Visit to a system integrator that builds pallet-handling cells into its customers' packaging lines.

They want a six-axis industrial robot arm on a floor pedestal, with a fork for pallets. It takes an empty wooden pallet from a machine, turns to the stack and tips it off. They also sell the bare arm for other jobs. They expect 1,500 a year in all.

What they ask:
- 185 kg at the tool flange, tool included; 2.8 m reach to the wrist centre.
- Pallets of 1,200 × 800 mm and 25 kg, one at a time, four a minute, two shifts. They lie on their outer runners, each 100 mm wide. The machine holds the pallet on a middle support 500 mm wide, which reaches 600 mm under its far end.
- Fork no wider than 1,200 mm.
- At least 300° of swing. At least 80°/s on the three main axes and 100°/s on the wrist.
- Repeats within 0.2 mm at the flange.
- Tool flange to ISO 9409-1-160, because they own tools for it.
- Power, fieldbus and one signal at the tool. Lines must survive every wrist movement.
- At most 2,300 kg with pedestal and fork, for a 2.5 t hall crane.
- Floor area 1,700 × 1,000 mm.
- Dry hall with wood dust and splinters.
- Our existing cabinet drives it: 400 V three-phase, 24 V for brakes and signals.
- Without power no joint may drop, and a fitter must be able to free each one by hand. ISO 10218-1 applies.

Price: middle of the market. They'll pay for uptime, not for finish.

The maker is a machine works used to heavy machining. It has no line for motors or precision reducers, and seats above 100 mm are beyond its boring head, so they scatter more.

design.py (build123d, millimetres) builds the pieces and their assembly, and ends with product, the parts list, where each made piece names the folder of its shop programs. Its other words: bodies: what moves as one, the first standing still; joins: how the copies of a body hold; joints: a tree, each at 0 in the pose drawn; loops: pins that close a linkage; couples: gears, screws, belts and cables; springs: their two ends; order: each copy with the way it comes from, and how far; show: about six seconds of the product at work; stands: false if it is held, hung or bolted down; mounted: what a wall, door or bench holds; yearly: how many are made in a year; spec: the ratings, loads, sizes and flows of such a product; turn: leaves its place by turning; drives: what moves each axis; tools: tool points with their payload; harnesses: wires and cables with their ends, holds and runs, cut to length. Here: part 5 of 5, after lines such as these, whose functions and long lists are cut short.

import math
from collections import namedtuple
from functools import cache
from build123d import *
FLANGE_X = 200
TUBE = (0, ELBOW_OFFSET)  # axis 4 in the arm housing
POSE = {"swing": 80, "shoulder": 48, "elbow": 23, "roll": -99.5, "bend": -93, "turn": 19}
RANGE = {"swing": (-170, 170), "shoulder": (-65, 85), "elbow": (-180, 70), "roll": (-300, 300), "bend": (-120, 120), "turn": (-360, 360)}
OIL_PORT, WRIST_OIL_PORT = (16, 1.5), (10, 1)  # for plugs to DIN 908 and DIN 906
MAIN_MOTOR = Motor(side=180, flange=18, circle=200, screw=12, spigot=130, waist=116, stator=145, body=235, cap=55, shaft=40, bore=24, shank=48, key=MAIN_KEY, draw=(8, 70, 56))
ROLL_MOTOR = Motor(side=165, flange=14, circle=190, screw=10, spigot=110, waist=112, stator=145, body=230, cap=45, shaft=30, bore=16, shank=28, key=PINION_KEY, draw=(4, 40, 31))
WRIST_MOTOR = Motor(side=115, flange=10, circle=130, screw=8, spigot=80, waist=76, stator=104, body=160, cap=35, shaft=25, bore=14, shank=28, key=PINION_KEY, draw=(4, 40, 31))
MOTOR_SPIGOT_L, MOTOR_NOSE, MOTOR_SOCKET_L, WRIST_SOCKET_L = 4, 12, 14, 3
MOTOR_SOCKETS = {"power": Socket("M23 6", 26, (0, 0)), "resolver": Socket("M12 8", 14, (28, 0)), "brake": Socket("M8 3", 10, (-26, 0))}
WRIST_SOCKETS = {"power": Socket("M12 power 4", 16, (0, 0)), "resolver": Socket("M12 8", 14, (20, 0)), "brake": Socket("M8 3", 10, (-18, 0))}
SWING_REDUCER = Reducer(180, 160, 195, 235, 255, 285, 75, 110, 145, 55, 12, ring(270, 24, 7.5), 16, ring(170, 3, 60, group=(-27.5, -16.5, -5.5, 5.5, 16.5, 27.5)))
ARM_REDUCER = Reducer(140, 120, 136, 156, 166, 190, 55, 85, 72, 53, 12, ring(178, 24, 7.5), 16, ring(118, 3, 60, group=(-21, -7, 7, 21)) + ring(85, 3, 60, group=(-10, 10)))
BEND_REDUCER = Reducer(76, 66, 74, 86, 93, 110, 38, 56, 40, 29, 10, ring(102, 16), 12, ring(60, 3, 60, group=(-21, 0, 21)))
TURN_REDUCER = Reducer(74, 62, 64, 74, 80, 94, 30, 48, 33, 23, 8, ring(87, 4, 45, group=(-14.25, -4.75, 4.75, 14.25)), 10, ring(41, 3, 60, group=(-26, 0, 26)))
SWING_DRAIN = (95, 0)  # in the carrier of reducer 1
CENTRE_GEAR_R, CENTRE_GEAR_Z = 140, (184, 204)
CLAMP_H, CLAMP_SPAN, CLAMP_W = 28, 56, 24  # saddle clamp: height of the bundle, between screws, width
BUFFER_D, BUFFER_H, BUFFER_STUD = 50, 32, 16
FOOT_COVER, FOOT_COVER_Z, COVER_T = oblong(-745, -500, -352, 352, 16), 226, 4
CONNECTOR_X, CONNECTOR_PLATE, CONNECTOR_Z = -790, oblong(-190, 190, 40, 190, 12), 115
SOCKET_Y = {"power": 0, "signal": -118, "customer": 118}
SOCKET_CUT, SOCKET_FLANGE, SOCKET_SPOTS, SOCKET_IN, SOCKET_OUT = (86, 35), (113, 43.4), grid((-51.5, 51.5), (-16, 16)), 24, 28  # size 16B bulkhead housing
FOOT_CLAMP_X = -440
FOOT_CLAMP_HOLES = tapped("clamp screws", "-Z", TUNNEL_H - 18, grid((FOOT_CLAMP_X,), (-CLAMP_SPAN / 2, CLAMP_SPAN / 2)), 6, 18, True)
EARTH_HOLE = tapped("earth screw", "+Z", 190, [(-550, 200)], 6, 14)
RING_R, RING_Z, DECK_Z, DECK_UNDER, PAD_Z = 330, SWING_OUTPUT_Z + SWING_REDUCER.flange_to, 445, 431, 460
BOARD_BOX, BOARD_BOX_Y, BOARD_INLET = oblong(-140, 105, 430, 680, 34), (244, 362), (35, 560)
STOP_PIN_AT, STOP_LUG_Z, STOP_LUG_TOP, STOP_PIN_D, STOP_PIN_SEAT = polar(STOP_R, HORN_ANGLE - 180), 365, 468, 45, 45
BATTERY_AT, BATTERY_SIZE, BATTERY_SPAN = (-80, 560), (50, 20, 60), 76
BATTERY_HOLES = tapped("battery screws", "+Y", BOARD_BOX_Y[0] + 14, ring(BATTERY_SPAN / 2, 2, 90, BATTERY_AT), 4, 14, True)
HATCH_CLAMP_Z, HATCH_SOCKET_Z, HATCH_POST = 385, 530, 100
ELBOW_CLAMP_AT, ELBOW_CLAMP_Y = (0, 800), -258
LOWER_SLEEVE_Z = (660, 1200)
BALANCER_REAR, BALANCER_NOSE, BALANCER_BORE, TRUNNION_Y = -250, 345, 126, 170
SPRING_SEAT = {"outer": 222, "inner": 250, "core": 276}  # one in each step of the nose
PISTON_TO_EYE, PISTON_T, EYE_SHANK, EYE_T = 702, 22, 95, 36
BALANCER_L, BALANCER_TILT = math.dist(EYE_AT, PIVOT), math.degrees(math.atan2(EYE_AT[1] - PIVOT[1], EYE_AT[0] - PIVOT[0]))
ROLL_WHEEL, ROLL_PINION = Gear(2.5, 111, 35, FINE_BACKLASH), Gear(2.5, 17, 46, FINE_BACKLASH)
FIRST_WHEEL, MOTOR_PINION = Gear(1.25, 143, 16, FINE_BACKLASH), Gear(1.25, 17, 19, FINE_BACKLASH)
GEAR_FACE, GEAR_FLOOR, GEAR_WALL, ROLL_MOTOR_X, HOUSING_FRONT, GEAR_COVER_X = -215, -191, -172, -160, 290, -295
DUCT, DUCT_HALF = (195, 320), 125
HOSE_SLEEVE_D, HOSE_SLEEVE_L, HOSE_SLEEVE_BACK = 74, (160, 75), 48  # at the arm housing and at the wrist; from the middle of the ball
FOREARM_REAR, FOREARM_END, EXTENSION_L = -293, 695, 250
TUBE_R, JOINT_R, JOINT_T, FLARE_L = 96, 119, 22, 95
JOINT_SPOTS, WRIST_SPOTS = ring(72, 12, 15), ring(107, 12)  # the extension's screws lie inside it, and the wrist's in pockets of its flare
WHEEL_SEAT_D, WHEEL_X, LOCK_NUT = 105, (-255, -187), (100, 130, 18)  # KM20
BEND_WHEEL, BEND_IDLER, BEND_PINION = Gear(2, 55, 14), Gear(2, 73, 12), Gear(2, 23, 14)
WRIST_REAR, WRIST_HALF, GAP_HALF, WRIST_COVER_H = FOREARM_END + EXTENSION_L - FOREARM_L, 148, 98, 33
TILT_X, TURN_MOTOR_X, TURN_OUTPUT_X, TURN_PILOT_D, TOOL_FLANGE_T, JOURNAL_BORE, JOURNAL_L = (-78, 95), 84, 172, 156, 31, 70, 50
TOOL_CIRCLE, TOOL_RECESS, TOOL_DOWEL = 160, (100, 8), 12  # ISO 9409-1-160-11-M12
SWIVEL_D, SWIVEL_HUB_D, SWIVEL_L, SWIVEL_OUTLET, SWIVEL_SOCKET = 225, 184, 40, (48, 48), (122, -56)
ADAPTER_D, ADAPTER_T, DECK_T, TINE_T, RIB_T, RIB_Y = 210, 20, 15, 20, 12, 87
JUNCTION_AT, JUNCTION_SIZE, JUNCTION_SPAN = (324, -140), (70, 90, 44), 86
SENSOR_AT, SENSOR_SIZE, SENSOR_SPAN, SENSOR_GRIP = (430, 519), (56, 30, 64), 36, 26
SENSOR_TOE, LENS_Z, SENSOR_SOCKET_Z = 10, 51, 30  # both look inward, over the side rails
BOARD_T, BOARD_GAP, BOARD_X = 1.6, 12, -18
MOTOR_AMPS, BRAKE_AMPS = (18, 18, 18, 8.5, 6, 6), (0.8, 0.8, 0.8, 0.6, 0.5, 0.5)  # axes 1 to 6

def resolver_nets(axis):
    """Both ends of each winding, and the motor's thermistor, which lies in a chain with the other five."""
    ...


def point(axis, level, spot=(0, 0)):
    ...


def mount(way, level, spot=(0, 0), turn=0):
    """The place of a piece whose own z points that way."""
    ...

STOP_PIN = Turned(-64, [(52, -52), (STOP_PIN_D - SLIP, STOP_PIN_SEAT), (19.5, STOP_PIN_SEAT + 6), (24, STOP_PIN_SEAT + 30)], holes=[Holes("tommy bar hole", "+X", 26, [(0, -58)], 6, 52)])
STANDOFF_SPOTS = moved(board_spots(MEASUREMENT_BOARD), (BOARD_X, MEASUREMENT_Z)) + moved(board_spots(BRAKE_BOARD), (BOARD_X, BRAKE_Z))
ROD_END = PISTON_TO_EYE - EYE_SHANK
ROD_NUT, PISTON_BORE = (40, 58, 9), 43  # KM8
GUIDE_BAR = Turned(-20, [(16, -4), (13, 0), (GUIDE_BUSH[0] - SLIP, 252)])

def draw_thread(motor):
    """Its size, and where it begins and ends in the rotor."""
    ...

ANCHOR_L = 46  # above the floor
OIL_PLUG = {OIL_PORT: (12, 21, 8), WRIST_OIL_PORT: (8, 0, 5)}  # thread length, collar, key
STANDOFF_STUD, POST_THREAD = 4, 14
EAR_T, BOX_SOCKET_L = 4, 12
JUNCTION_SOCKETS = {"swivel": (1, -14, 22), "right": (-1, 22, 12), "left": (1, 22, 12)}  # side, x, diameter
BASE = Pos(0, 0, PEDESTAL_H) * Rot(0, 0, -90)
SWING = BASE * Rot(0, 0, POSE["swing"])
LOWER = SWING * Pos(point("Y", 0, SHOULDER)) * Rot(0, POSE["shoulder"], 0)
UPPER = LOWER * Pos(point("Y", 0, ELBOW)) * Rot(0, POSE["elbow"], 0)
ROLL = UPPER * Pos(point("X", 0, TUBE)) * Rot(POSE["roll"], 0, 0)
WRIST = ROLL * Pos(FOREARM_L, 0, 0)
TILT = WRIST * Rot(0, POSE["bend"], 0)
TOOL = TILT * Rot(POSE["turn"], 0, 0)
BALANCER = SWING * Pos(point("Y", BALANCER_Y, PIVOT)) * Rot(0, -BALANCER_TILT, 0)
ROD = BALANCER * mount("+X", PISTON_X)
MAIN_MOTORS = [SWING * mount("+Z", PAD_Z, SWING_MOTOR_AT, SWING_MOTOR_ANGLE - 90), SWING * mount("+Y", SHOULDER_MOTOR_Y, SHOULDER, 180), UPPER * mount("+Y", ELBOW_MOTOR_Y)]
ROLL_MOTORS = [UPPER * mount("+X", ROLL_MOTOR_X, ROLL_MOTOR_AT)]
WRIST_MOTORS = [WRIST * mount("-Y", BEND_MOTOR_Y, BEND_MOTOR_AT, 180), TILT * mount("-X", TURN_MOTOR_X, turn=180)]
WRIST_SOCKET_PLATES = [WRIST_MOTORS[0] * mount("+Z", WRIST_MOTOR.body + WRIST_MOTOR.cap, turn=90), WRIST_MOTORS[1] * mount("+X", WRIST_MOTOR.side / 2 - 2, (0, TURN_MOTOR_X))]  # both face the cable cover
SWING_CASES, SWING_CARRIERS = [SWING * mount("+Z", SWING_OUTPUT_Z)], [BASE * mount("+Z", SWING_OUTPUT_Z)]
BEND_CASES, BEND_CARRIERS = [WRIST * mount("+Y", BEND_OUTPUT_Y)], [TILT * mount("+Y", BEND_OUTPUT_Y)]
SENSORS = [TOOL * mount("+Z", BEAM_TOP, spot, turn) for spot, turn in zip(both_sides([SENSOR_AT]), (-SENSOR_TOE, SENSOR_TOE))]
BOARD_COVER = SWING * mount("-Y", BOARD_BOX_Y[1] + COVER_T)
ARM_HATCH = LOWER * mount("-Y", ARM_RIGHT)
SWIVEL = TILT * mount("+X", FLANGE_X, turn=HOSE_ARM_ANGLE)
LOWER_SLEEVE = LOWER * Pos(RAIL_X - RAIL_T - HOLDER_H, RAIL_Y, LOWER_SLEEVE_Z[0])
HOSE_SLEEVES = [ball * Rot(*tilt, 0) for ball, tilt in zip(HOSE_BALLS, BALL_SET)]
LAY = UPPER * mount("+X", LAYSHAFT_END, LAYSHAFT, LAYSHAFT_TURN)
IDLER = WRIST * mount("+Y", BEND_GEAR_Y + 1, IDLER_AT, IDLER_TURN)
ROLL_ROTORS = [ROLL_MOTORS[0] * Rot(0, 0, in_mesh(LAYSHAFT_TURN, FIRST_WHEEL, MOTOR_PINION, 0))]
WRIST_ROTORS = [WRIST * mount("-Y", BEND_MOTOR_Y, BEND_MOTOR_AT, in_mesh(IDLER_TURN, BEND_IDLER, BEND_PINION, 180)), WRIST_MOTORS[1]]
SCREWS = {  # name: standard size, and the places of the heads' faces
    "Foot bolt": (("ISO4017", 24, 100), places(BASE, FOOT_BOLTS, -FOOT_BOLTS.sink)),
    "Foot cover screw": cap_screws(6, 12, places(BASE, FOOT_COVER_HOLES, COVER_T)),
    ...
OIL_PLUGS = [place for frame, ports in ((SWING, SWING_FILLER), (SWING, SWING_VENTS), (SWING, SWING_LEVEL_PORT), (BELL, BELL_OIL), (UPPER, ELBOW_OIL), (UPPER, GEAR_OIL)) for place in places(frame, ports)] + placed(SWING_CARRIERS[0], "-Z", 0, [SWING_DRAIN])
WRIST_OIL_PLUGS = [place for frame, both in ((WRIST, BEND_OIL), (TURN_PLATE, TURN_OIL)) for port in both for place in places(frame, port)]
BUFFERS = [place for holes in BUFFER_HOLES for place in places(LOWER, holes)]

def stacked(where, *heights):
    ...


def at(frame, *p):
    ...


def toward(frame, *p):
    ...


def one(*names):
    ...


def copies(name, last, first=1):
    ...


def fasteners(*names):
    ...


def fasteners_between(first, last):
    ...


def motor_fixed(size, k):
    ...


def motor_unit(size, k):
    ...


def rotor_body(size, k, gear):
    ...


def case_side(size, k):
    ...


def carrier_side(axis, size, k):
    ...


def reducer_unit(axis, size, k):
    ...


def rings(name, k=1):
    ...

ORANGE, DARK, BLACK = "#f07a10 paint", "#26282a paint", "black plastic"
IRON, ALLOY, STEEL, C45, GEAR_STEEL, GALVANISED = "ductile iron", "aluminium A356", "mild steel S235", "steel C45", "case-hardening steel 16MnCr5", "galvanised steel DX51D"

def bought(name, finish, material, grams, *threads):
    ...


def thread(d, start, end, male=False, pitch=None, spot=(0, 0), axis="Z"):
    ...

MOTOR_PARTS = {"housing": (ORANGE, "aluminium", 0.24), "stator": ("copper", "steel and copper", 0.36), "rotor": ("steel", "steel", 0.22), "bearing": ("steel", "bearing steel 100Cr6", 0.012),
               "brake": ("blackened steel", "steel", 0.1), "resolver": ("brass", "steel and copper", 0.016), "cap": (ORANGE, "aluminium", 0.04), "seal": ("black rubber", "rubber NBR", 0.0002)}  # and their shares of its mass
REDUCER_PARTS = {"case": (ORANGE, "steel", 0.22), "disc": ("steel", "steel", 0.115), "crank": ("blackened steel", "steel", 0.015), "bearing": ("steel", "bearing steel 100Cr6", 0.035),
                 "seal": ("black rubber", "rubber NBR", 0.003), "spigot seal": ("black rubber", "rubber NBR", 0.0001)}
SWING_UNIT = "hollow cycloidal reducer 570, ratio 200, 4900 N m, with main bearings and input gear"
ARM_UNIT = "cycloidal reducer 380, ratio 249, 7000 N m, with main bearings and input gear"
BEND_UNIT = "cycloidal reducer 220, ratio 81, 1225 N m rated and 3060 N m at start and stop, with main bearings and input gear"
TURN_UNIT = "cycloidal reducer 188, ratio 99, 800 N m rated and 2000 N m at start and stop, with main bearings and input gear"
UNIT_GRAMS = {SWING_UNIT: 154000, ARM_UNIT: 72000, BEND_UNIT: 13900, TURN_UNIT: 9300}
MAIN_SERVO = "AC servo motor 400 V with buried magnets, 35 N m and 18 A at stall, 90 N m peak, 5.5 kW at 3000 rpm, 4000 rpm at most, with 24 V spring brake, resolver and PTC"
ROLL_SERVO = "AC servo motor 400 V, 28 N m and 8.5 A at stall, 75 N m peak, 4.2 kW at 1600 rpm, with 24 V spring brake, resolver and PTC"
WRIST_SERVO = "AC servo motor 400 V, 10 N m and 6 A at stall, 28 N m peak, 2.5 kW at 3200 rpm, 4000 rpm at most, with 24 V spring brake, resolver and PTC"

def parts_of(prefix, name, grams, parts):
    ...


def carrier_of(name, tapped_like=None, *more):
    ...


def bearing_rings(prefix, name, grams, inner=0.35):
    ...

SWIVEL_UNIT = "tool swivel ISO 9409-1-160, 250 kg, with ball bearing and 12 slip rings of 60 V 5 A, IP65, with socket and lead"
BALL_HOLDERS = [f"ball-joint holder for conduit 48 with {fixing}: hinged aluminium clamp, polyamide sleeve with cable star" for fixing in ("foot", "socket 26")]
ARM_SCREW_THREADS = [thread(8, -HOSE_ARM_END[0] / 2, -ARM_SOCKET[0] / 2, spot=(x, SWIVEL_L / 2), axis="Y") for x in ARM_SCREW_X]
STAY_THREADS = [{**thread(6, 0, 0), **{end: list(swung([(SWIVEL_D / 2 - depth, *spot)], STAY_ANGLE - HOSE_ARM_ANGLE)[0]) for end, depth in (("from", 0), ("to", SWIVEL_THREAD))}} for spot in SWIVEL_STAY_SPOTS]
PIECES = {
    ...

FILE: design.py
    "Anchor stud": bought("bonded floor anchor M20, the end above the floor", "zinc steel", "steel", 115, thread(20, ANCHOR_L, 0, True)),
    "Anchor nut": {"bought": "ISO4032 M20"},
    **parts_of("Main motor", MAIN_SERVO, 27000, MOTOR_PARTS),
    **parts_of("Roll motor", ROLL_SERVO, 22000, MOTOR_PARTS),
    **parts_of("Wrist motor", WRIST_SERVO, 8600, {**MOTOR_PARTS, "sockets": ("steel", "brass", 0.002)}),
    **parts_of("Swing reducer", SWING_UNIT, UNIT_GRAMS[SWING_UNIT], REDUCER_PARTS),
    **parts_of("Arm reducer", ARM_UNIT, UNIT_GRAMS[ARM_UNIT], REDUCER_PARTS),
    **parts_of("Bend reducer", BEND_UNIT, UNIT_GRAMS[BEND_UNIT], REDUCER_PARTS),
    **parts_of("Turn reducer", TURN_UNIT, UNIT_GRAMS[TURN_UNIT], REDUCER_PARTS),
    "Swing reducer carrier": carrier_of(SWING_UNIT, SWING_REDUCER, thread(OIL_PORT[0], 0, 16, pitch=OIL_PORT[1], spot=SWING_DRAIN)),
    "Shoulder reducer carrier": carrier_of(ARM_UNIT),
    "Elbow reducer carrier": carrier_of(ARM_UNIT, ARM_REDUCER),
    "Bend reducer carrier": carrier_of(BEND_UNIT),
    "Turn reducer carrier": carrier_of(TURN_UNIT, TURN_REDUCER),
    "Shoulder face seal": bought(ARM_UNIT, "black rubber", "rubber NBR", 3),
    "Bend face seal": bought(BEND_UNIT, "black rubber", "rubber NBR", 1),
    "Swing centre gear": bought(SWING_UNIT, "steel", "steel", 9000),
    "Swing input gear": bought(SWING_UNIT, "steel", "steel", 630),
    "Shoulder input gear": bought(ARM_UNIT, "steel", "steel", 490),
    "Elbow input gear": bought(ARM_UNIT, "steel", "steel", 1500),
    "Bend input gear": bought(BEND_UNIT, "steel", "steel", 260),
    "Turn input gear": bought(TURN_UNIT, "steel", "steel", 58),
    **bearing_rings("Front", "taper roller bearing 32026, 130 x 200 x 45", 5000, 0.7),
    **bearing_rings("Rear", "taper roller bearing 32022, 110 x 170 x 38", 3100, 0.7),
    **bearing_rings("Support", "sealed spherical roller bearing BS2-2214-2RS, 70 x 125 x 38", 1800),
    **bearing_rings("Eye", "sealed spherical roller bearing BS2-2208-2RS, 40 x 80 x 28", 570),
    **bearing_rings("Tilt", "sealed ball bearing 61922-2RS, 110 x 150 x 20", 900),
    **bearing_rings("Layshaft", "cylindrical roller bearing NJ 205, 25 x 52 x 15", 140),
    **bearing_rings("Idler", "BEARING 6004", 70),
    "Cable tube seal": bought("rotary shaft seal DIN 3760 110 x 140 x 12", "black rubber", "rubber NBR", 90),
    "Front seal": bought("rotary shaft seal DIN 3760 160 x 200 x 15", "black rubber", "rubber NBR", 200),
    "Rear seal": bought("rotary shaft seal DIN 3760 95 x 120 x 12", "black rubber", "rubber NBR", 65),
    "Rod wiper": bought("metal-cased rod wiper 50 x 62 x 7", "black rubber", "rubber NBR", 20),
    "Vent filter": bought("sintered bronze breather plug, taper thread M10 x 1, precoated with sealant", "bronze", "sintered bronze", 4, thread(WRIST_OIL_PORT[0], 0, -OIL_PLUG[WRIST_OIL_PORT][0], True, WRIST_OIL_PORT[1])),
    "Rod bush": bought("bronze bush 50 x 56 x 50", "bronze", "sintered bronze", 180),
    "Guide bush": bought("bronze bush 22 x 28 x 30", "bronze", "sintered bronze", 50),
    "Pivot bush": bought("wrapped composite bush ISO 3547, 45 x 50 x 25", "steel", "steel strip with bronze and PTFE lining", 70),
    "Forearm nut": bought("self-locking shaft nut KM20, M100 x 2", "steel", "steel", 700, thread(LOCK_NUT[0], 0, LOCK_NUT[2], pitch=2)),
    "Piston nut": bought("self-locking shaft nut KM8, M40 x 1.5", "steel", "steel", 85, thread(ROD_NUT[0], 0, ROD_NUT[2], pitch=1.5)),
    "Wheel key": bought("parallel key DIN 6885 B 28 x 16 x 50", "steel", C45, 176),
    "Main pinion key": bought("parallel key DIN 6885 A 8 x 7 x 40", "steel", C45, 17),
    **{f"{size} pinion key": bought("parallel key DIN 6885 A 5 x 5 x 22", "steel", C45, 4) for size in ("Roll", "Wrist")},
    "Gear cover dowel": {"bought": "ISO2338 10x30"},
    "Diamond pin": bought("diamond locating pin 10 x 30, hardened and ground, shank 10.04, head 9.95", "steel", "steel", 16),
    "Earth washer": bought("serrated lock washer DIN 6798 A 6.4", "zinc steel", "spring steel", 0.4),
    "Layshaft key": bought("parallel key DIN 6885 A 8 x 7 x 18", "steel", C45, 7),
    "Wheel circlip": bought("shaft circlip DIN 471 14 x 1, groove 13.4 x 1.1", "blackened steel", "spring steel", 0.6),
    "Idler circlip": bought("shaft circlip DIN 471 20 x 1.2, groove 19 x 1.3", "blackened steel", "spring steel", 1.3),
    "Tool dowel": {"bought": "ISO2338 12x24"},
    "Oil plug": bought("screw plug DIN 908 M16 x 1.5 with captive seal", "zinc steel", "steel", 24, thread(OIL_PORT[0], 0, -OIL_PLUG[OIL_PORT][0], True, OIL_PORT[1])),
    "Wrist oil plug": bought("taper screw plug DIN 906 M10 x 1, precoated with sealant", "zinc steel", "steel", 4, thread(WRIST_OIL_PORT[0], 0, -OIL_PLUG[WRIST_OIL_PORT][0], True, WRIST_OIL_PORT[1])),
    "Buffer": bought("polyurethane stop buffer 50 x 32, 90 Shore A, on a steel plate with stud M12", "#c86a14 plastic", "steel and polyurethane", 130, thread(12, 0, -BUFFER_STUD, True)),
    "Stop sleeve": bought("polyurethane spring sleeve 45 x 65 x 50, 90 Shore A", "#c86a14 plastic", "TPU", 105),
    "Standoff": bought("male-female hexagon standoff M3 x 12", "brass", "brass", 2, thread(3, 0, -STANDOFF_STUD, True), thread(3, BOARD_GAP, 4)),
    "Clamp post": bought("hexagon standoff M6 x 100", "zinc steel", "steel", 110, thread(6, 0, POST_THREAD), thread(6, HATCH_POST, HATCH_POST - POST_THREAD)),
    "Button cap": bought("snap-in silicone button cap 12", "black rubber", "silicone", 2),
    "Battery": bought("primary lithium battery pack 3.6 V 7.2 Ah, with protection, thermistor and leads", BLACK, "ABS", 80),
    "Power socket": bought("modular heavy-duty bulkhead connector 16B, 12 pins of 40 A and 20 of 16 A, 690 V, leading earth contact with a bar of 8 terminals, coded", "grey paint", "aluminium", 260),
    "Bulkhead socket": bought("heavy-duty bulkhead connector 16B, 32 pins and earth, 500 V 16 A, coded", "grey paint", "aluminium", 220),
    "Foot clamp": bought("split saddle cable clamp, size 29", BLACK, "PP", 58),
    "Hatch clamp": bought("split saddle cable clamp, size 28", BLACK, "PP", 60),
    "Elbow clamp": bought("split saddle cable clamp, size 38", BLACK, "PP", 48),
    "Frame grommet": bought("split clamping grommet 50, size 29", "black rubber", "rubber NBR", 38),
    "Box grommet": bought("split clamping grommet 50, size 23", "black rubber", "rubber NBR", 46),
    "Conduit grommet": bought("split clamping grommet 50, size 38", "black rubber", "rubber NBR", 27),
    "Duct grommet": bought("split clamping grommet 50, size 25", "black rubber", "rubber NBR", 43),
    "Forearm grommet": bought("split clamping grommet 50, size 15", "black rubber", "rubber NBR", 50),
    "Blanking cap": bought("blanking cap 50", "black rubber", "rubber NBR", 60),
    "Sleeve holder": bought("hinged conduit clamp 88, polyamide", BLACK, "PA6", 170),
    "Hose holder": bought(BALL_HOLDERS[0], "aluminium", "aluminium", 520),
    "Hose end clamp": bought(BALL_HOLDERS[1], "aluminium", "aluminium", 450, ARM_SCREW_THREADS[1]),
    "Swivel housing": bought(SWIVEL_UNIT, "aluminium", "aluminium", 1500, ARM_SCREW_THREADS[0], *STAY_THREADS),
    "Swivel hub": bought(SWIVEL_UNIT, "steel", "steel", 5200),
    "Lower sleeve": bought("conduit 88 x 540 with a cable star in each end", BLACK, "PA6", 900),
    "Hose sleeve": bought(BALL_HOLDERS[0], "#2b2d33 plastic", "PA6", 700),
    "Hose end sleeve": bought(BALL_HOLDERS[1], "#2b2d33 plastic", "PA6", 480),
    "Junction box": bought("fieldbus input box 24 V 3 W, IP67", "dark grey plastic", "PA6", 450),
    "Pallet sensor": bought("photoelectric sensor with background suppression, 24 V 1 W, M12 socket", "#2848c0 plastic", "ABS", 120),
}

for name, planned in {
    "Stop pin": thread(24, STOP_PIN.outside[2][1], STOP_PIN.outside[3][1], True), "Frame": thread(24, STOP_LUG_Z + STOP_PIN_SEAT, STOP_LUG_Z + STOP_PIN_SEAT + 36, spot=STOP_PIN_AT),
    "Guide bar": thread(16, GUIDE_BAR.start, GUIDE_BAR.outside[0][1], True), "Balancer lid": thread(16, BALANCER_REAR, BALANCER_REAR - 24, axis="X"),
    "Balancer rod": thread(24, ROD_END + 5, ROD_END + 36, True, 2), "Rod eye": thread(24, -EYE_SHANK, 40 - EYE_SHANK, pitch=2, axis="X"),
    **{f"{size} motor rotor": thread(*draw_thread(motor)) for size, motor in (("Main", MAIN_MOTOR), ("Roll", ROLL_MOTOR), ("Wrist", WRIST_MOTOR))},
}.items():
    PIECES[name]["threads"] = [planned]

BODIES = {
    "base": one("Pedestal top", "Foot"),
    "frame": one("Frame", "Stop pin", "Stop sleeve", "Button guard", "Cable tube seal", "Cable bridge", "Frame grommet", "Box grommet", "Shoulder bell", "Support shaft", "Support bearing inner ring", "Board cover", "Measurement board", "Brake board", "Battery")
    + copies("Standoff", len(STANDOFF_SPOTS)) + copies("Button cap", 6) + copies("Oil plug", 6) + copies("Pivot pin", 2)
    + case_side("Swing", 1) + case_side("Arm", 1) + motor_fixed("Main", 1) + motor_fixed("Main", 2) + fasteners_between("Swing case screw", "Battery screw"),
    "lower arm": one("Lower arm", "Support bearing outer ring", "Arm hatch", "Hatch clamp", "Elbow clamp", "Elbow cap", "Hose rail", "Lower sleeve", "Eye pin", "Eye bearing inner ring") + ["Bulkhead socket-3"]
    + copies("Buffer", 4) + copies("Clamp post", 2) + copies("Sleeve holder", 2) + copies("Eye spacer", 2) + carrier_side("Shoulder", "Arm", 1) + carrier_side("Elbow", "Arm", 2) + fasteners_between("Shoulder carrier screw", "Lower holder screw"),
    "balancer": one("Balancer housing", "Balancer lid", "Guide bar", "Rod bush", "Rod wiper", "Outer spring", "Inner spring", "Core spring") + copies("Vent filter", 4) + copies("Pivot bush", 2) + fasteners("Lid screw"),
    "balancer rod": one("Balancer rod", "Piston", "Piston nut", "Guide bush", "Rod eye", "Eye bearing outer ring"),
    "arm housing": one("Arm housing", "Gear cover", "Guide plate", "Forearm grommet", "Top plate", "Top bar", "Blanking cap", "Hose holder", "Hose sleeve", "Front bearing outer ring", "Rear bearing outer ring", "Front seal", "Rear seal")
    + one("Conduit grommet", "Duct grommet") + copies("Layshaft bearing outer ring", 2) + copies("Oil plug", 10, 7) + one("Gear cover dowel", "Diamond pin")
    + case_side("Arm", 2) + motor_fixed("Main", 3) + motor_fixed("Roll", 1) + fasteners_between("Elbow case screw", "Upper holder screw"),
    "forearm": one("Forearm", "Front bearing inner ring", "Rear bearing inner ring", "Roll wheel", "Wheel key", "Setting ring", "Forearm nut", "Extension", "Wrist housing", "Bend motor plate", "Idler stud", "Idler bearing inner ring", "Idler circlip", "Tilt bearing outer ring")
    + ["Forearm grommet-2"] + copies("Wrist cover", 2) + copies("Wrist oil plug", 2) + case_side("Bend", 1) + motor_fixed("Wrist", 1) + fasteners_between("Extension screw", "Cable side screw"),
    "tilt housing": one("Tilt housing", "Journal", "Tilt bearing inner ring", "Turn motor plate", "Swivel stay", "Swivel housing", "Hose arm", "Hose end clamp", "Hose end sleeve")
    + copies("Wrist oil plug", 4, 3) + carrier_side("Bend", "Bend", 1) + case_side("Turn", 1) + motor_fixed("Wrist", 2) + fasteners_between("Bend carrier screw", "Turn case screw"),
    "fork": one("Tool flange", "Tool dowel", "Swivel hub", "Fork adapter", "Fork deck", "Cross beam", "Junction box")
    + copies("Fork rib", 2) + copies("Tine", 2) + copies("Side rail", 2) + copies("Rail plug", 2) + copies("Pallet sensor", 2) + carrier_side("Turn", "Turn", 1) + fasteners_between("Flange screw", "Sensor screw"),
    "centre gear": one("Swing centre gear"),
    "swing rotor": rotor_body("Main", 1, "Swing input gear"),
    "shoulder rotor": rotor_body("Main", 2, "Shoulder input gear"),
    "elbow rotor": rotor_body("Main", 3, "Elbow input gear"),
    "layshaft": one("Layshaft", "First wheel", "Layshaft key") + copies("Layshaft bearing inner ring", 2),
    "roll rotor": rotor_body("Roll", 1, "Roll pinion"),
    "bend input": one("Bend input gear", "Bend wheel", "Wheel circlip"),
    "bend idler": one("Bend idler", "Idler bearing outer ring"),
    "bend rotor": rotor_body("Wrist", 1, "Bend pinion"),
    "turn rotor": rotor_body("Wrist", 2, "Turn input gear"),
}


def joined(how, *pairs):
    return [[*(name if name[-1].isdigit() else f"{name}-1" for name in pair), how] for pair in pairs]


# Pressed outer bearing rings and the idler stud have retaining compound beside their press fit
# Bell, gear cover, wrist covers and bend motor plate lie on flange sealant, the sheet covers on a bead of silicone; neither is drawn
JOINS = [
    *joined("weld", *[(f"Pedestal leg-{k}", plate_name) for k in range(1, 5) for plate_name in ("Pedestal top", f"Floor plate-{(k + 1) // 2}")]),  # MAG fillets
    *joined("weld", ("Fork deck", "Fork adapter"), *[(rib, other) for rib in copies("Fork rib", 2) for other in ("Fork deck", "Fork adapter")]),  # MAG fillets
    *joined("press", ("Swing input gear", "Main motor rotor-1"), ("Shoulder input gear", "Main motor rotor-2"), ("Elbow input gear", "Main motor rotor-3"), ("Roll pinion", "Roll motor rotor"),
            ("First wheel", "Layshaft"),
            ("Layshaft bearing inner ring-1", "Layshaft"), ("Layshaft bearing inner ring-2", "Layshaft"), ("Front bearing inner ring", "Forearm"), ("Rear bearing inner ring", "Forearm"),
            ("Front bearing outer ring", "Arm housing"), ("Rear bearing outer ring", "Arm housing"), ("Support bearing outer ring", "Lower arm"), ("Eye bearing outer ring", "Rod eye"),
            ("Support bearing inner ring", "Support shaft"), ("Tilt bearing inner ring", "Journal"), ("Layshaft bearing outer ring-1", "Gear cover"), ("Layshaft bearing outer ring-2", "Arm housing"),
            ("Roll wheel", "Forearm"), ("Idler bearing outer ring", "Bend idler"), ("Idler bearing inner ring", "Idler stud"), ("Idler stud", "Wrist housing"),
            ("Cable tube seal", "Frame"), ("Front seal", "Arm housing"), ("Rear seal", "Gear cover"), ("Tool dowel", "Tool flange"), ("Gear cover dowel-1", "Arm housing"), ("Diamond pin", "Arm housing"), ("Stop sleeve", "Stop pin"),
            ("Rod bush", "Balancer housing"), ("Rod wiper", "Balancer housing"), ("Pivot bush-1", "Balancer housing"), ("Pivot bush-2", "Balancer housing"), ("Guide bush", "Balancer rod"),
            ("Frame grommet", "Cable bridge"), ("Box grommet", "Frame"), ("Conduit grommet-1", "Arm housing"), ("Duct grommet-1", "Arm housing"), ("Forearm grommet-1", "Guide plate"), ("Forearm grommet-2", "Extension"), ("Blanking cap", "Top plate")),
    *joined("snap", ("Idler circlip", "Idler stud"), ("Wheel circlip", "Bend input gear"), *[(cap, "Board cover") for cap in copies("Button cap", 6)]),
    *joined("clamp", ("Sleeve holder-1", "Lower sleeve"), ("Sleeve holder-2", "Lower sleeve")),
]


def hinge(name, on, frame, axis=(0, 0, 1), moves=None):
    travel = {"range": [end - POSE[name] for end in RANGE[name]]} if name in RANGE else {}
    return {"name": name, "type": "hinge", "on": on, "moves": moves or name, "at": at(frame), "axis": toward(frame, *axis), **travel}


X, Y, Z, BACK, RIGHT, DOWN = (1, 0, 0), (0, 1, 0), (0, 0, 1), (-1, 0, 0), (0, -1, 0), (0, 0, -1)
# The ranges are the bare robot's. The stop pin's sleeve and the buffers meet 1 to 2 degrees beyond them on axes 1 to 3; axes 4 to 6 have only the controller's limits.
JOINTS = [
    hinge("swing", "base", SWING_CASES[0], Z, "frame"),
    hinge("shoulder", "frame", LOWER, Y, "lower arm"),
    hinge("elbow", "lower arm", UPPER, Y, "arm housing"),
    hinge("roll", "arm housing", ROLL, X, "forearm"),
    hinge("bend", "forearm", WRIST, Y, "tilt housing"),
    hinge("turn", "tilt housing", TOOL * Pos(TURN_OUTPUT_X, 0, 0), X, "fork"),
    {**hinge("balancer", "frame", BALANCER, Y), "range": [BALANCER_TILT - 23, BALANCER_TILT + 13]},
    {**hinge("balancer rod", "balancer", BALANCER * Pos(BALANCER_NOSE, 0, 0), X), "type": "slide", "range": [485 - BALANCER_L, 692 - BALANCER_L]},
    hinge("centre gear", "frame", SWING_CASES[0] * Pos(0, 0, CENTRE_GEAR_Z[0])),
    hinge("swing rotor", "frame", MAIN_MOTORS[0]),
    hinge("shoulder rotor", "frame", MAIN_MOTORS[1]),
    hinge("elbow rotor", "arm housing", MAIN_MOTORS[2]),
    hinge("layshaft", "arm housing", LAY),
    hinge("roll rotor", "arm housing", ROLL_MOTORS[0]),
    hinge("bend input", "forearm", BEND_CARRIERS[0] * Pos(0, 0, BEND_REDUCER.case_end)),
    hinge("bend idler", "forearm", IDLER),
    hinge("bend rotor", "forearm", WRIST_MOTORS[0], DOWN),
    hinge("turn rotor", "tilt housing", WRIST_MOTORS[1], DOWN),
]


def in_unit(follows, drive, ratio, *between):
    return {"follows": follows, "drive": drive, "ratio": ratio, "between": list(between), "unit": True}


def geared(follows, drive, driven, driving, *between):
    return {"follows": follows, "drive": drive, "ratio": -driving.teeth / driven.teeth, "between": one(*between)}


COUPLES = [
    in_unit("centre gear", "swing", 35.7, "Swing centre gear-1", "Swing reducer crank-1"),
    in_unit("swing rotor", "swing", -200, "Swing input gear-1", "Swing centre gear-1"),
    in_unit("shoulder rotor", "shoulder", 249, "Shoulder input gear-1", "Arm reducer crank-1"),
    in_unit("elbow rotor", "elbow", -249, "Elbow input gear-1", "Arm reducer crank-4"),
    geared("layshaft", "roll", ROLL_PINION, ROLL_WHEEL, "Layshaft", "Roll wheel"),
    geared("roll rotor", "layshaft", MOTOR_PINION, FIRST_WHEEL, "Roll pinion", "First wheel"),
    in_unit("bend input", "bend", 81, "Bend input gear-1", "Bend reducer crank-1"),
    geared("bend idler", "bend input", BEND_IDLER, BEND_WHEEL, "Bend idler", "Bend wheel"),
    geared("bend rotor", "bend idler", BEND_PINION, BEND_IDLER, "Bend pinion", "Bend idler"),
    in_unit("turn rotor", "turn", 99, "Turn input gear-1", "Turn reducer crank-1"),
]


def put(names, frame=None, way=Z, travel=60):
    names = [names] if isinstance(names, str) else names
    step = {"put": [name if name[0] == "@" or name[-1].isdigit() else f"{name}-1" for name in names]}
    return step if frame is None else {**step, "from": toward(frame, *way), "travel": travel}


def lead_in(copy, frame, *moves):
    return {"put": [copy], "path": [[round(math.hypot(*move) * v, 3) for v in toward(frame, *move)] for move in moves]}


def drive_in(*names, reach=30):
    return [put(fasteners(name), SCREWS[name][1][0], Z, SCREWS[name][0][2] + reach) for name in names]


def aside(name, steps, frame, way, travel):
    return [{"group": name, "steps": steps}, put(f"@{name}", frame, way, travel)]


def fit_motor(axis, size, k, rotor, gear, travel):
    keyed = aside(f"{axis.lower()} pinion", [put(gear), put(f"{size} pinion key-{k}", rotor, X, 20)], rotor, DOWN, 60)
    return [*aside(f"{axis.lower()} motor", [put(motor_unit(size, k)), *keyed, put(f"{size} pinion screw-{k}", rotor, DOWN, travel + 30)], rotor, Z, travel), *drive_in(f"{axis} motor screw")]


def screw_in(name, where, *numbers):
    return [put(f"{name}-{k}", where[k - 1], Z, 20) for k in numbers]


def plugs(*numbers):
    return screw_in("Oil plug", OIL_PLUGS, *numbers)


FRAME_STEPS = [  # upside down on the bench, so that all these screws are driven from above
    put("Frame"), put("Cable tube seal", SWING, DOWN, 140), put(reducer_unit("Swing", "Swing", 1) + ["Swing centre gear"], SWING, DOWN, 200), *drive_in("Swing case screw"), *plugs(11),
    *aside("stop pin", [put("Stop pin"), put("Stop sleeve", SWING, Z, 130)], SWING, DOWN, 130),
    *aside("foot", [put("Foot"), put("Stop horn", BASE), *drive_in("Horn screw")], BASE, DOWN, 200), *drive_in("Swing carrier screw")]
ROD_STEPS = [put("Balancer rod"), put("Guide bush", ROD, DOWN), put("Piston", ROD, DOWN), put("Piston nut", ROD, DOWN)]
BALANCER_STEPS = [
    put("Balancer housing"), put("Rod bush", ROD), put("Rod wiper", ROD), put(copies("Vent filter", 4), ROD), put("Pivot bush-1", SWING, RIGHT), put("Pivot bush-2", SWING, Y),
    put("Outer spring", ROD, DOWN, 500), put("Inner spring", ROD, DOWN, 500), put("Core spring", ROD, DOWN, 500),
    *aside("piston", ROD_STEPS, ROD, DOWN, 800), *aside("lid", [put("Balancer lid"), put("Guide bar", ROD)], ROD, DOWN, 280), *drive_in("Lid screw"),
    *aside("eye", [put("Rod eye"), put(rings("Eye"), SWING, RIGHT)], ROD, Z, 60), put("Eye spacer-1", SWING, RIGHT), put("Eye spacer-2", SWING, Y)]
LAYSHAFT_STEPS = [put("Layshaft"), put("Layshaft key", LAY, X), put("First wheel", LAY), put(rings("Layshaft", 2), LAY), put("Layshaft bearing inner ring-1", LAY, DOWN)]  # an NJ bearing comes apart
TUBE_STEPS = [put("Forearm"), put("Extension", ROLL, X), *drive_in("Extension screw", reach=EXTENSION_L), put("Front seal", ROLL, BACK, 600), put(rings("Front"), ROLL, BACK, 600)]
UPPER_ARM_STEPS = [
    put("Arm housing"), *aside("forearm", TUBE_STEPS, UPPER, X, 620), put("Setting ring", UPPER, BACK, 170), put(rings("Rear"), UPPER, BACK, 160),
    lead_in("Wheel key-1", ROLL, (0, 10, 0), (-120, 0, 0)),
    *aside("layshaft", LAYSHAFT_STEPS, UPPER, BACK, 140), put("Roll wheel", UPPER, BACK, 120), put("Forearm nut", UPPER, BACK),
    *fit_motor("Roll", "Roll", 1, ROLL_ROTORS[0], "Roll pinion", 120),
    put(["Gear cover dowel", "Diamond pin"], UPPER, BACK), *aside("gear cover", [put("Gear cover"), put("Layshaft bearing outer ring-1", LAY, Z, 90)], UPPER, BACK, 100),
    *drive_in("Gear cover screw"), put("Rear seal", UPPER, BACK), put("Guide plate", UPPER, BACK), *drive_in("Guide plate screw"),
    put("Forearm grommet-1", UPPER, BACK), put("Conduit grommet-1", UPPER, RIGHT), put("Duct grommet-1", UPPER, Y),
    put(reducer_unit("Elbow", "Arm", 2), UPPER, RIGHT, 120), *drive_in("Elbow case screw"),
    *fit_motor("Elbow", "Main", 3, MAIN_MOTORS[2], "Elbow input gear", 300), *plugs(7, 8, 9, 10)]
TILT_STEPS = [
    put("Turn motor plate"), *fit_motor("Turn", "Wrist", 2, WRIST_ROTORS[1], "Turn input gear", 60), put(reducer_unit("Turn", "Turn", 1), TILT, X), *screw_in("Wrist oil plug", WRIST_OIL_PLUGS, 3, 4),
    put("Tilt housing", TILT, BACK, 220), *drive_in("Turn case screw"), put("Swivel stay", TILT, X), *drive_in("Stay foot screw"), put("Tool flange", TILT, X), *drive_in("Flange screw"), put("Tool dowel", TILT, X)]
WRIST_STEPS = [
    put("Wrist housing"), *aside("tilt unit", TILT_STEPS, WRIST, X, 260),
    put(reducer_unit("Bend", "Bend", 1) + ["Bend input gear"], WRIST, Y, 90), *drive_in("Bend case screw", "Bend carrier screw"),
    *aside("journal", [put("Journal"), put(rings("Tilt"), WRIST, Y)], WRIST, RIGHT, 80), *drive_in("Journal screw"),
    *aside("bend drive", [put("Bend motor plate"), *fit_motor("Bend", "Wrist", 1, WRIST_ROTORS[0], "Bend pinion", 60)], WRIST, Y, 230), *drive_in("Bend plate screw"),
    put("Bend wheel", WRIST, Y), put("Wheel circlip", WRIST, Y), put("Idler stud", WRIST, Y), *aside("idler", [put("Bend idler"), put(rings("Idler"), WRIST, RIGHT)], WRIST, Y, 40), put("Idler circlip", WRIST, Y),
    put("Wrist cover-1", WRIST, Y), *drive_in("Gear side screw"), *screw_in("Wrist oil plug", WRIST_OIL_PLUGS, 1, 2)]
BOARD_STEPS = [put("Board cover"), put(copies("Button cap", 6), SWING, Y), put("Button guard", SWING, Y), *drive_in("Guard screw"), put(copies("Standoff", len(STANDOFF_SPOTS)), BOARD_COVER), put(["Measurement board", "Brake board"], BOARD_COVER), *drive_in("Board screw")]
HATCH_STEPS = [put("Arm hatch"), put("Bulkhead socket-3", ARM_HATCH), *drive_in("Hatch socket screw"), put(copies("Clamp post", 2), ARM_HATCH, DOWN), *drive_in("Post screw"), put("Hatch clamp", ARM_HATCH, DOWN), *drive_in("Hatch clamp screw")]
FORK_HEAD_STEPS = [put("Fork adapter"), put("Fork deck", TOOL, X), put(copies("Fork rib", 2), TOOL, DOWN, 140)]
FORK_STEPS = [
    put("Cross beam"), put(copies("Tine", 2), TOOL), *drive_in("Tine screw"),
    put(copies("Side rail", 2), TOOL), put(copies("Rail plug", 2), TOOL, BACK, 170), *drive_in("Side rail screw"), put(copies("Pallet sensor", 2), TOOL), *drive_in("Sensor screw")]
# The balancer is closed in a press, and a jack holds its rod out until both ends are pinned
# The roll wheel goes on at 140 C, and its nut is drawn up again when it has cooled.
ORDER = [
    put("Pedestal top"), put(copies("Pedestal leg", 4), BASE, DOWN), put(copies("Floor plate", 2), BASE, DOWN), put(copies("Anchor stud", 8), BASE), put(copies("Anchor nut", 8), BASE),
    *aside("frame", FRAME_STEPS, BASE, Z, 100), put(fasteners("Foot bolt")[1:-1], BASE, Z, 1100),
    *[lead_in(f"Foot bolt-{k}", BASE, (0, 0, 130), (300, y, 0)) for k, y in ((1, 300), (8, -300))],  # the frame is turned by hand to clear these two
    *fit_motor("Swing", "Main", 1, MAIN_MOTORS[0], "Swing input gear", 300), lead_in("Cable bridge-1", SWING, (0, 0, 30), (0, -120, 0), (0, 0, 600)), *drive_in("Bridge screw", reach=600), put("Frame grommet", SWING), put("Box grommet", SWING, RIGHT), *plugs(1, 2, 3, 4),
    *aside("lower arm", [put("Lower arm"), put(rings("Support"), LOWER, RIGHT), put("Elbow clamp", LOWER, RIGHT, 120), *drive_in("Elbow clamp screw"), *screw_in("Buffer", BUFFERS, 1, 2, 3, 4)], SWING * Rot(0, 15, 0), Z, 600),
    put(reducer_unit("Shoulder", "Arm", 1), SWING, Y, 320), *drive_in("Shoulder case screw", "Shoulder carrier screw"), put("Support shaft", SWING, RIGHT, 120), *drive_in("Support screw"),
    put("Shoulder bell", SWING, Y, 220), *drive_in("Bell screw"), *fit_motor("Shoulder", "Main", 2, MAIN_MOTORS[1], "Shoulder input gear", 200), *plugs(5, 6),
    *aside("balancer", BALANCER_STEPS, BALANCER, BACK, 750), put("Pivot pin-1", SWING, RIGHT, 90), put("Pivot pin-2", SWING, Y, 90), *drive_in("Right pivot screw", "Left pivot screw"),
    put("Eye pin", SWING, RIGHT, 115), *drive_in("Keeper screw"),
    *aside("upper arm", UPPER_ARM_STEPS, UPPER, Y, 200), *drive_in("Elbow carrier screw"), put("Elbow cap", LOWER, RIGHT, 110), *drive_in("Cap screw"),
    put("Forearm grommet-2", ROLL, X),
    *aside("connector plate", [put("Connector plate"), put(["Power socket", *copies("Bulkhead socket", 2)], BASE, BACK), *drive_in("Foot socket screw")], BASE, BACK, 60), *drive_in("Connector plate screw"),
    put("Foot clamp", BASE, DOWN, 220), *drive_in("Foot clamp screw"), *aside("earth screw", [put("Earth screw"), put("Earth washer", BASE, DOWN)], BASE, Z, 70),
    put("Battery", SWING, Y, 160), *drive_in("Battery screw"),
    *aside("wrist", WRIST_STEPS, ROLL, X, 60), *[lead_in(screw, ROLL, (-FLARE_L - 30, 0, 0), (0, *spot)) for screw, spot in zip(fasteners("Wrist screw"), WRIST_SPOTS)],
    *aside("hatch", HATCH_STEPS, ARM_HATCH, Z, 180), *drive_in("Hatch screw"), *aside("boards", BOARD_STEPS, SWING, Y, 60), *drive_in("Board cover screw"),
    put("Wrist cover-2", WRIST, RIGHT), *drive_in("Cable side screw"), put("Foot cover", BASE), *drive_in("Foot cover screw"),
    put("Hose rail", LOWER, BACK), *drive_in("Rail screw"), put(copies("Sleeve holder", 2), LOWER, BACK), *drive_in("Lower holder screw"), put("Lower sleeve", LOWER, Z, 560),
    put("Top plate", UPPER), *drive_in("Top plate screw"), put("Top bar", UPPER), *drive_in("Top bar screw"), put("Blanking cap", UPPER), put(["Hose holder", "Hose sleeve-1"], UPPER), *drive_in("Upper holder screw"),
    put(["Swivel hub", "Swivel housing"], TOOL, X), *drive_in("Stay screw"),
    *aside("fork head", FORK_HEAD_STEPS, TOOL, X, 60), *drive_in("Tool screw"), *aside("fork", FORK_STEPS, TOOL, DOWN, 180), *drive_in("Deck screw"), put("Junction box", TOOL), *drive_in("Junction box screw"),
    put("Hose arm", SWIVEL, X), put(["Hose end clamp", "Hose end sleeve"], SWIVEL, X), *drive_in("Hose arm screw"),
]

# Supplies, all from the cabinet through the sockets in the foot:
#   3 x 400 V from one inverter for each motor, 18 A for axes 1 to 3 (4x4), 8.5 A for 4 (4x1.5), 6 A for 5 and 6 (4x0.75); their earth cores and the foot's bond each have a terminal on the bar of the socket's leading earth contact
#   24 V, 4 A (fused 5 A in the cabinet) and the release signal to the brake board (3x1.0), and from there a 2x0.34 to each brake
#   24 V, 0.1 A (fused 1 A in the cabinet, 0.5 A on the board) and RS-485 to the measurement board (4x0.25), and from there four twisted pairs (8x0.14) to each resolver and thermistor; the battery's 3.6 V while the cabinet is off
#   24 V, 2 A (fused 3 A in the cabinet), fieldbus and a pallet signal for the fork, to the socket on the lower arm and on through the hose and the swivel's slip rings
# The stop buttons, on cabinet and pendant, open the inverters' contactors; one channel drops the release signal and the other the brakes' 24 V.
# With the drives off, only the cabinet's key switch brings that 24 V back for the release buttons.
def on_board(board, ref, **more):
    return {"board": f"{board} board-1", "ref": ref, **more}


def plug(copy, by, frame, spot, out, **more):
    return {"on": copy, "by": by, "at": at(frame, *spot), "out": toward(frame, *out), **more}


def bulkhead(socket, plate_name, frame, spot, out, row, amps=16):
    return plug(f"{plate_name}-1", "heavy-duty 32", frame, spot, out, drawn=socket, row=toward(frame, *row), amps=amps, keyed="coding pins", fitted_in_place=True)


def socket_face(frame, motor):
    return frame * mount("+X", motor.side / 2 + MOTOR_SOCKET_L, (0, motor.body + motor.cap / 2))


# Each motor has three plugs, each with a gland that grips its one cable: power (630 V, leading earth), resolver and brake.
SOCKET_FACES = [socket_face(frame, MAIN_MOTOR) for frame in MAIN_MOTORS] + [socket_face(ROLL_MOTORS[0], ROLL_MOTOR)] + stacked(WRIST_SOCKET_PLATES, WRIST_SOCKET_L)
SOCKET_COPIES = copies("Main motor cap", 3) + one("Roll motor cap") + copies("Wrist motor sockets", 2)


def motor_plugs(axis, **more):
    sockets = MOTOR_SOCKETS if axis < 5 else WRIST_SOCKETS
    return {f"{name} {axis}": plug(SOCKET_COPIES[axis - 1], socket.plug, SOCKET_FACES[axis - 1], (*socket.at, 0), Z, keyed="length of the branch", **more) for name, socket in sockets.items()}


def motor_tails(axis, start, length, *way):
    """From a breakout to the three plugs; length is to the sockets' face."""
    sockets = MOTOR_SOCKETS if axis < 5 else WRIST_SOCKETS
    return [[start, length - PLUG_L[socket.plug], *way, f"{name} {axis}"] for name, socket in sockets.items()]


def box_plug(name, by, **more):
    side, x, _ = JUNCTION_SOCKETS[name]
    return plug("Junction box-1", by, TOOL * Pos(*JUNCTION_AT, DECK_T), (x, side * (JUNCTION_SIZE[1] / 2 + BOX_SOCKET_L), JUNCTION_SIZE[2] / 2), (0, side, 0), **more)


def hold(copy, frame, spot, along, **more):
    """A clamp or grommet; without a copy, a loose breakout."""
    return {**({"by": copy} if copy else {}), "at": at(frame, *spot), "along": toward(frame, *along), **more}


def via(frame, *spots):
    return [at(frame, *spot) for spot in spots]


def sleeved(*way):
    return {"via": list(way), "cover": "sleeve"}


def cable(kind, start, end, nets, colours, amps, first=1, last=1):
    """first, last: the pins at its two ends, or the pin from which they count up."""
    pins = [range(pin, pin + len(nets)) if isinstance(pin, int) else pin for pin in (first, last)]
    return {"kind": kind, "from": start, "to": end, "cores": [[net, str(a), str(b), colour, 0 if net == "PE" else amps] for net, a, b, colour in zip(nets, *pins, colours.split())]}


def motor_cables(axis):
    amps, first = MOTOR_AMPS[axis - 1], 4 * axis - 3
    return [cable(f"4x{4 if axis < 4 else 1.5 if axis < 5 else 0.75} screened PTFE robot cable", "power", f"power {axis}", [f"U{axis}", f"V{axis}", f"W{axis}", "PE"], "brown black grey green-yellow", amps, (first, first + 1, first + 2, f"PE{axis}"), (1, 2, 6 if axis < 5 else 3, "PE")),
            cable("2x0.34 robot cable", "brakes", f"brake {axis}", [f"BRAKE{axis}", "0V_BRAKES"], "red blue", BRAKE_AMPS[axis - 1], (axis, axis + 6), (1, 3)),
            cable("8x0.14 screened robot cable", f"resolvers {(axis + 2) // 3}", f"resolver {axis}", resolver_nets(axis), "yellow green grey pink white brown blue red", 0.03, 1 + 8 * ((axis - 1) % 3))]


def tool_cables(start, end):
    return [cable("3x1.5 black robot cable", start, end, ["+24V_TOOL", "0V_TOOL", "PE"], "brown blue green-yellow", 2),
            cable("4x0.5 screened orange robot cable", start, end, ["+24V_BUS", "0V_BUS", "CAN_H", "CAN_L"], "red black white blue", 0.2, 4, 4),
            cable("3x0.5 blue robot cable", start, end, ["+24V_SIGNAL", "0V_SIGNAL", "PALLET"], "brown blue black", 0.1, 8, 8)]


SOCKET_BACK, BREAKOUT = SOCKET_IN - COVER_T, 125
PLUG_L = {"M23 6": 64, "M12 power 4": 46, "M12 8": 33, "M8 3": 26}  # less what the outer two lose to their sweep
ARM_HARNESS = {
    "name": "Arm", "after": "Battery-1",
    "ends": {
        **{name: bulkhead(socket, "Connector plate", BASE, (CONNECTOR_X + SOCKET_BACK, SOCKET_Y[name], CONNECTOR_Z), X, Y, amps)
           for name, socket, amps in (("power", "Power socket-1", 40), ("signal", "Bulkhead socket-1", 16), ("customer", "Bulkhead socket-2", 16))},
        "earth": plug("Foot-1", "ring M6", BASE, point("Z", EARTH_HOLE.level, EARTH_HOLE.spots[0]), RIGHT, row=toward(BASE, *Z)),
        "outlet": bulkhead("Bulkhead socket-3", "Arm hatch", ARM_HATCH, (0, HATCH_SOCKET_Z, -SOCKET_BACK), DOWN, X),
        "link": on_board("Measurement", "J1"), "resolvers 1": on_board("Measurement", "J2", keyed="labels"), "resolvers 2": on_board("Measurement", "J3", keyed="labels"),
        "brake supply": on_board("Brake", "J1"), "brakes": on_board("Brake", "J2"),
        **motor_plugs(1), **motor_plugs(2), **motor_plugs(3), **motor_plugs(4), **motor_plugs(5, after="@wrist", exit=toward(WRIST, *BACK)), **motor_plugs(6, after="@wrist"),
    },
    "holds": {
        "foot clamp": hold("Foot clamp-1", BASE, (FOOT_CLAMP_X, 0, FOOT_CLAMP_HOLES.level - CLAMP_H), X),
        "axis 1": hold("Frame grommet-1", SWING, (0, 0, PAD_Z), Z),
        "on frame": hold(None, SWING, (0, 0, PAD_Z + 30), Z),
        "box": hold("Box grommet-1", SWING, point("Y", BOARD_BOX_Y[0] + 4, BOARD_INLET), Y),
        "hatch clamp": hold("Hatch clamp-1", ARM_HATCH, (0, HATCH_CLAMP_Z, -HATCH_POST - CLAMP_H), Y, after="@hatch"),
        "elbow clamp": hold("Elbow clamp-1", LOWER, point("Y", ELBOW_CLAMP_Y - CLAMP_H, ELBOW_CLAMP_AT), Z),
        "duct right": hold("Conduit grommet-1", UPPER, point("Y", 4 - DUCT_HALF, DUCT), Y),
        "duct left": hold("Duct grommet-1", UPPER, point("Y", DUCT_HALF - 4, DUCT), Y),
        "tube rear": hold("Forearm grommet-1", UPPER, point("X", GEAR_COVER_X, TUBE), X),
        "tube front": hold("Forearm grommet-2", WRIST, (WRIST_REAR, 0, 0), X),
        **{f"motor {axis}": hold(None, face, (0, 0, BREAKOUT), DOWN) for axis, face in enumerate(SOCKET_FACES[:4], 1)},
    },
    "runs": [
        sleeved("power", 335, "foot clamp"), ["signal", 360, "foot clamp"], ["customer", 360, "foot clamp"],
        ["power", 330, *via(BASE, (-620, 20, 150), (-555, 90, 185)), "earth"],
        ["foot clamp", 850, *via(BASE, (-300, 0, 100), (-130, 0, 45), (-25, 0, 90), (0, 0, 200)), "axis 1"],  # loose and greased, so that each cable twists over the whole length
        sleeved("axis 1", 30, "on frame", 320, *via(SWING, (10, 100, 595)), "box"),
        sleeved("on frame", 700, *via(SWING, (5, 60, 600), (20, 170, 700), (85, 290, 745), (85, 385, 750)), "motor 1"),
        sleeved("on frame", 735, *via(SWING, (0, 60, 600), (15, 170, 720), (0, 290, 830), (40, 460, 800)), "motor 2"),
        ["box", 148, "link"], *[["box", 137, end] for end in ("resolvers 1", "resolvers 2", "brake supply", "brakes")],
        sleeved("on frame", 930, *via(SWING, (40, -45, 610), (160, -64, 700), (330, -64, 775)), *via(LOWER, (15, -150, 190)), "hatch clamp"),
        ["hatch clamp", 205, "outlet"],
        sleeved("hatch clamp", 430, "elbow clamp"), sleeved("duct right", 243, "duct left"),
        {"via": ["elbow clamp", 985, *via(LOWER, (15, -335, 915), (70, -480, 1060), (190, -520, 1210), (295, -350, 1285)), "duct right"], "cover": "conduit 29"},
        sleeved("duct left", 570, *via(UPPER, (260, 300, 240), (335, 365, 90)), "motor 3"),
        sleeved("duct left", 600, *via(UPPER, (215, 420, 300), (180, 548, 240)), "motor 4"),
        {"via": ["duct left", 830, *via(UPPER, (150, 215, 330), (0, 190, 335), (-150, 140, 385), (-300, 80, 392), (-380, 25, 290)), "tube rear"], "cover": "grey sleeve"},
        ["tube rear", 1280, "tube front"],
        *[tail for axis in range(1, 5) for tail in motor_tails(axis, f"motor {axis}", BREAKOUT)],
        *[["tube front", 235, f"{name} 5"] for name in WRIST_SOCKETS],
        *[["tube front", 590, *via(WRIST, (-335, -50, z), (-280, -128, z), (-170, -145, z), (-70, -166, z / 2), (-10, -145, z / 2)), f"{name} 6"] for name, z in zip(WRIST_SOCKETS, (0, 12, -12))],  # loose from grommet to gland, so that each twists over its whole length
    ],
    "cables": [
        *[one_cable for axis in range(1, 7) for one_cable in motor_cables(axis)],
        cable("3x1.0 robot cable", "power", "brake supply", ["+24V_BRAKES", "RELEASE", "0V_BRAKES"], "red white blue", sum(BRAKE_AMPS), 25),
        cable("4x0.25 screened robot cable", "signal", "link", ["+24V", "GND", "LINK_A", "LINK_B"], "brown white green yellow", 0.1),
        *tool_cables("customer", "outlet"),
    ],
    "wires": [["PE", "power.PE", "earth.1", "10 mm2 green-yellow"]],
}
BATTERY_LEADS = {
    "name": "Battery leads", "after": "Battery-1",
    "ends": {"pack": plug("Battery-1", "lead", SWING, point("Y", BATTERY_HOLES.level + BATTERY_SIZE[1], BATTERY_AT), Y, row=toward(SWING, *X), pitch=3), "board": on_board("Measurement", "J4")},
    "runs": [{"via": ["pack", 160, *via(SWING, (-100, 320, 540)), "board"], "cover": "twisted"}],
    "wires": [["BATTERY", "pack.1", "board.1", "AWG24 red", 0.05], ["GND", "pack.2", "board.2", "AWG24 black", 0.05]],
}
IN_SLEEVE = [HOSE_SLEEVE_BACK + length - 20 for length in HOSE_SLEEVE_L]
DRESS_PACK = {
    "name": "Dress pack",
    "ends": {"arm": plug("Bulkhead socket-3", "heavy-duty 32", ARM_HATCH, (0, HATCH_SOCKET_Z, COVER_T + SOCKET_OUT), Z, row=toward(ARM_HATCH, *X), exit=toward(LOWER, *Z), amps=16),
             "swivel": plug("Swivel housing-1", "M40 12", SWIVEL, (*SWIVEL_SOCKET, SWIVEL_L / 2), X, fitted_in_place=True)},
    "holds": {
        "sleeve in": hold("Lower sleeve-1", LOWER_SLEEVE, (0, 0, 8), Z), "sleeve out": hold("Lower sleeve-1", LOWER_SLEEVE, (0, 0, LOWER_SLEEVE_Z[1] - LOWER_SLEEVE_Z[0] - 8), Z),
        **{f"{name} {k + 1}": hold(sleeve_name, HOSE_SLEEVES[k], (0, 0, z), Z) for k, sleeve_name in enumerate(one("Hose sleeve", "Hose end sleeve"))
           for name, z in (("star", 10 - HOSE_SLEEVE_BACK), ("hose end", HOSE_SLEEVE_L[k] - 10))},
    },
    "runs": [
        {"via": ["arm", 1020, *via(LOWER, (10, -412, 670), (70, -410, 715), (130, -405, 640), (120, -400, 490), (20, -395, 390), (-110, -380, 400), (-215, -370, 485), (-248, -360, 570)), "sleeve in", 526, "sleeve out"], "cover": "ties"},  # a spare coil round the hatch
        {"via": ["sleeve out", 1160, *via(LOWER, (-225, -310, 1440), (-150, -220, 1630), (-5, -130, 1680), (150, -60, 1530)), "star 1"], "cover": "ties"},
        ["star 1", IN_SLEEVE[0], "hose end 1"],
        # The hose is long enough to wind round the forearm over all of axis 4, at any angle of axis 5. The ten wear rings clipped on it at 85 pitch aren't drawn
        {"via": ["hose end 1", 1900, *via(UPPER, (520, -200, 490), (690, -345, 550), (890, -490, 630), (1100, -540, 700), (1300, -440, 740), (1450, -245, 730), (1515, -30, 670)), "hose end 2"], "cover": "conduit 42"},
        ["hose end 2", IN_SLEEVE[1], "star 2", 330, *via(SWIVEL, (385, -20, 120), (325, -50, 90), (285, -56, 30)), "swivel"],
    ],
    "cables": [{**inside, "d": d} for inside, d in zip(tool_cables("arm", "swivel"), (12, 11, 9))],  # in thick polyurethane jackets
}
SENSOR_LEADS = [{
    "name": f"Sensor lead, {name}",
    "ends": {"box": box_plug(name, "M12 4"), "sensor": plug(f"Pallet sensor-{k}", "M12 4", SENSORS[k - 1], (-SENSOR_SIZE[0] / 2 - BOX_SOCKET_L, 0, SENSOR_SOCKET_Z), BACK)},
    "runs": [["box", length, *via(TOOL, (365, side * 270, 40), (385, side * 370, 25), (345, side * 470, 15)), "sensor"]],
    "cables": [cable("3x0.25 grey cable", "box", "sensor", ["+24V_SENSOR", "0V_SENSOR", f"PALLET{k}"], "brown blue black", 0.05, (1, 3, 4), (1, 3, 4))],
} for k, name, side, length in ((1, "left", 1, 660), (2, "right", -1, 385))]
SWIVEL_LEAD = {
    "name": "Swivel lead",
    "ends": {"swivel": plug("Swivel hub-1", "lead", TOOL, point("X", FLANGE_X + SWIVEL_L, SWIVEL_OUTLET), X, pitch=0.5), "box": box_plug("swivel", "M17 12", fitted_in_place=True)},
    "runs": [["swivel", 125, "box"]],
    "cables": [cable("10x0.5 screened cable", "swivel", "box", [core[0] for inside in DRESS_PACK["cables"] for core in inside["cores"]], "brown blue green-yellow red black white green yellow grey pink", 2)],
}
HARNESSES = [ARM_HARNESS, BATTERY_LEADS, DRESS_PACK, SWIVEL_LEAD, *SENSOR_LEADS]

# Rated torque is held without end at low speed; full speed is run for seconds, within the motors' peak current.
DRIVES = [("swing", "Main", 1, 4900, 12000, 100), ("shoulder", "Main", 2, 7000, 17500, 90), ("elbow", "Main", 3, 7000, 17500, 90),
          ("roll", "Roll", 1, 1200, 2600, 170), ("bend", "Wrist", 1, 1200, 2200, 120), ("turn", "Wrist", 2, 800, 1600, 190)]

product = {
    "name": "Six-axis industrial robot, 185 kg at 2.8 m, with pallet fork",
    "yearly": 1500,
    "pieces": PIECES,
    "bodies": BODIES,
    "joins": JOINS,
    "joints": JOINTS,
    "couples": COUPLES,
    "loops": [{"between": ["balancer rod", "lower arm"], "at": at(BALANCER, BALANCER_L, 0, 0), "axis": toward(SWING, *Y)}],
    "springs": [{"copy": f"{name.title()} spring-1", "from": ["balancer rod", at(ROD)], "to": ["balancer", at(BALANCER, seat, 0, 0)]} for name, seat in SPRING_SEAT.items()],
    "drives": [{"joint": joint, "by": [f"{size} motor stator-{k}", f"{size} motor rotor-{k}"], "rated": rated, "peak": peak, "speed": speed, "brake": True} for joint, size, k, rated, peak, speed in DRIVES],
    "tools": [{"on": "Tool flange-1", "at": at(TOOL, FLANGE_X, 0, 0), "payload_kg": 185}],  # the fork's 102 kg count toward it; on the fork, the wrist's moment allows one pallet of 30 kg
    "harnesses": HARNESSES,
    "order": ORDER,
    "show": [
        {"move": {"swing": -20, "shoulder": -5, "elbow": -3, "roll": 18, "bend": 6, "turn": 2}, "seconds": 1.2},
        {"move": {"swing": -175, "shoulder": -42, "elbow": -15, "roll": -80, "bend": 107, "turn": -19}, "seconds": 2.2},
        {"move": {"shoulder": -20, "elbow": -5, "bend": 135, "turn": 20}, "seconds": 1.2},
        {"move": {"swing": 0, "shoulder": 0, "elbow": 0, "roll": 0, "bend": 0, "turn": 0}, "seconds": 2.2},
    ],
    "stands": False,
    "mounted": copies("Floor plate", 2) + copies("Anchor stud", 8),
    "spec": {"grams": 1840000, "volts": 400, "loads": [{"on": "Tool flange-1", "newtons": 1815, "way": list(DOWN), "at": at(TOOL, FLANGE_X, 0, 0)}], "mates": [["Tool flange-1", f"PCD {TOOL_CIRCLE}"]]},  # 1405 kg of robot; pedestal 335 kg, fork and hose 100 kg are estimates
}
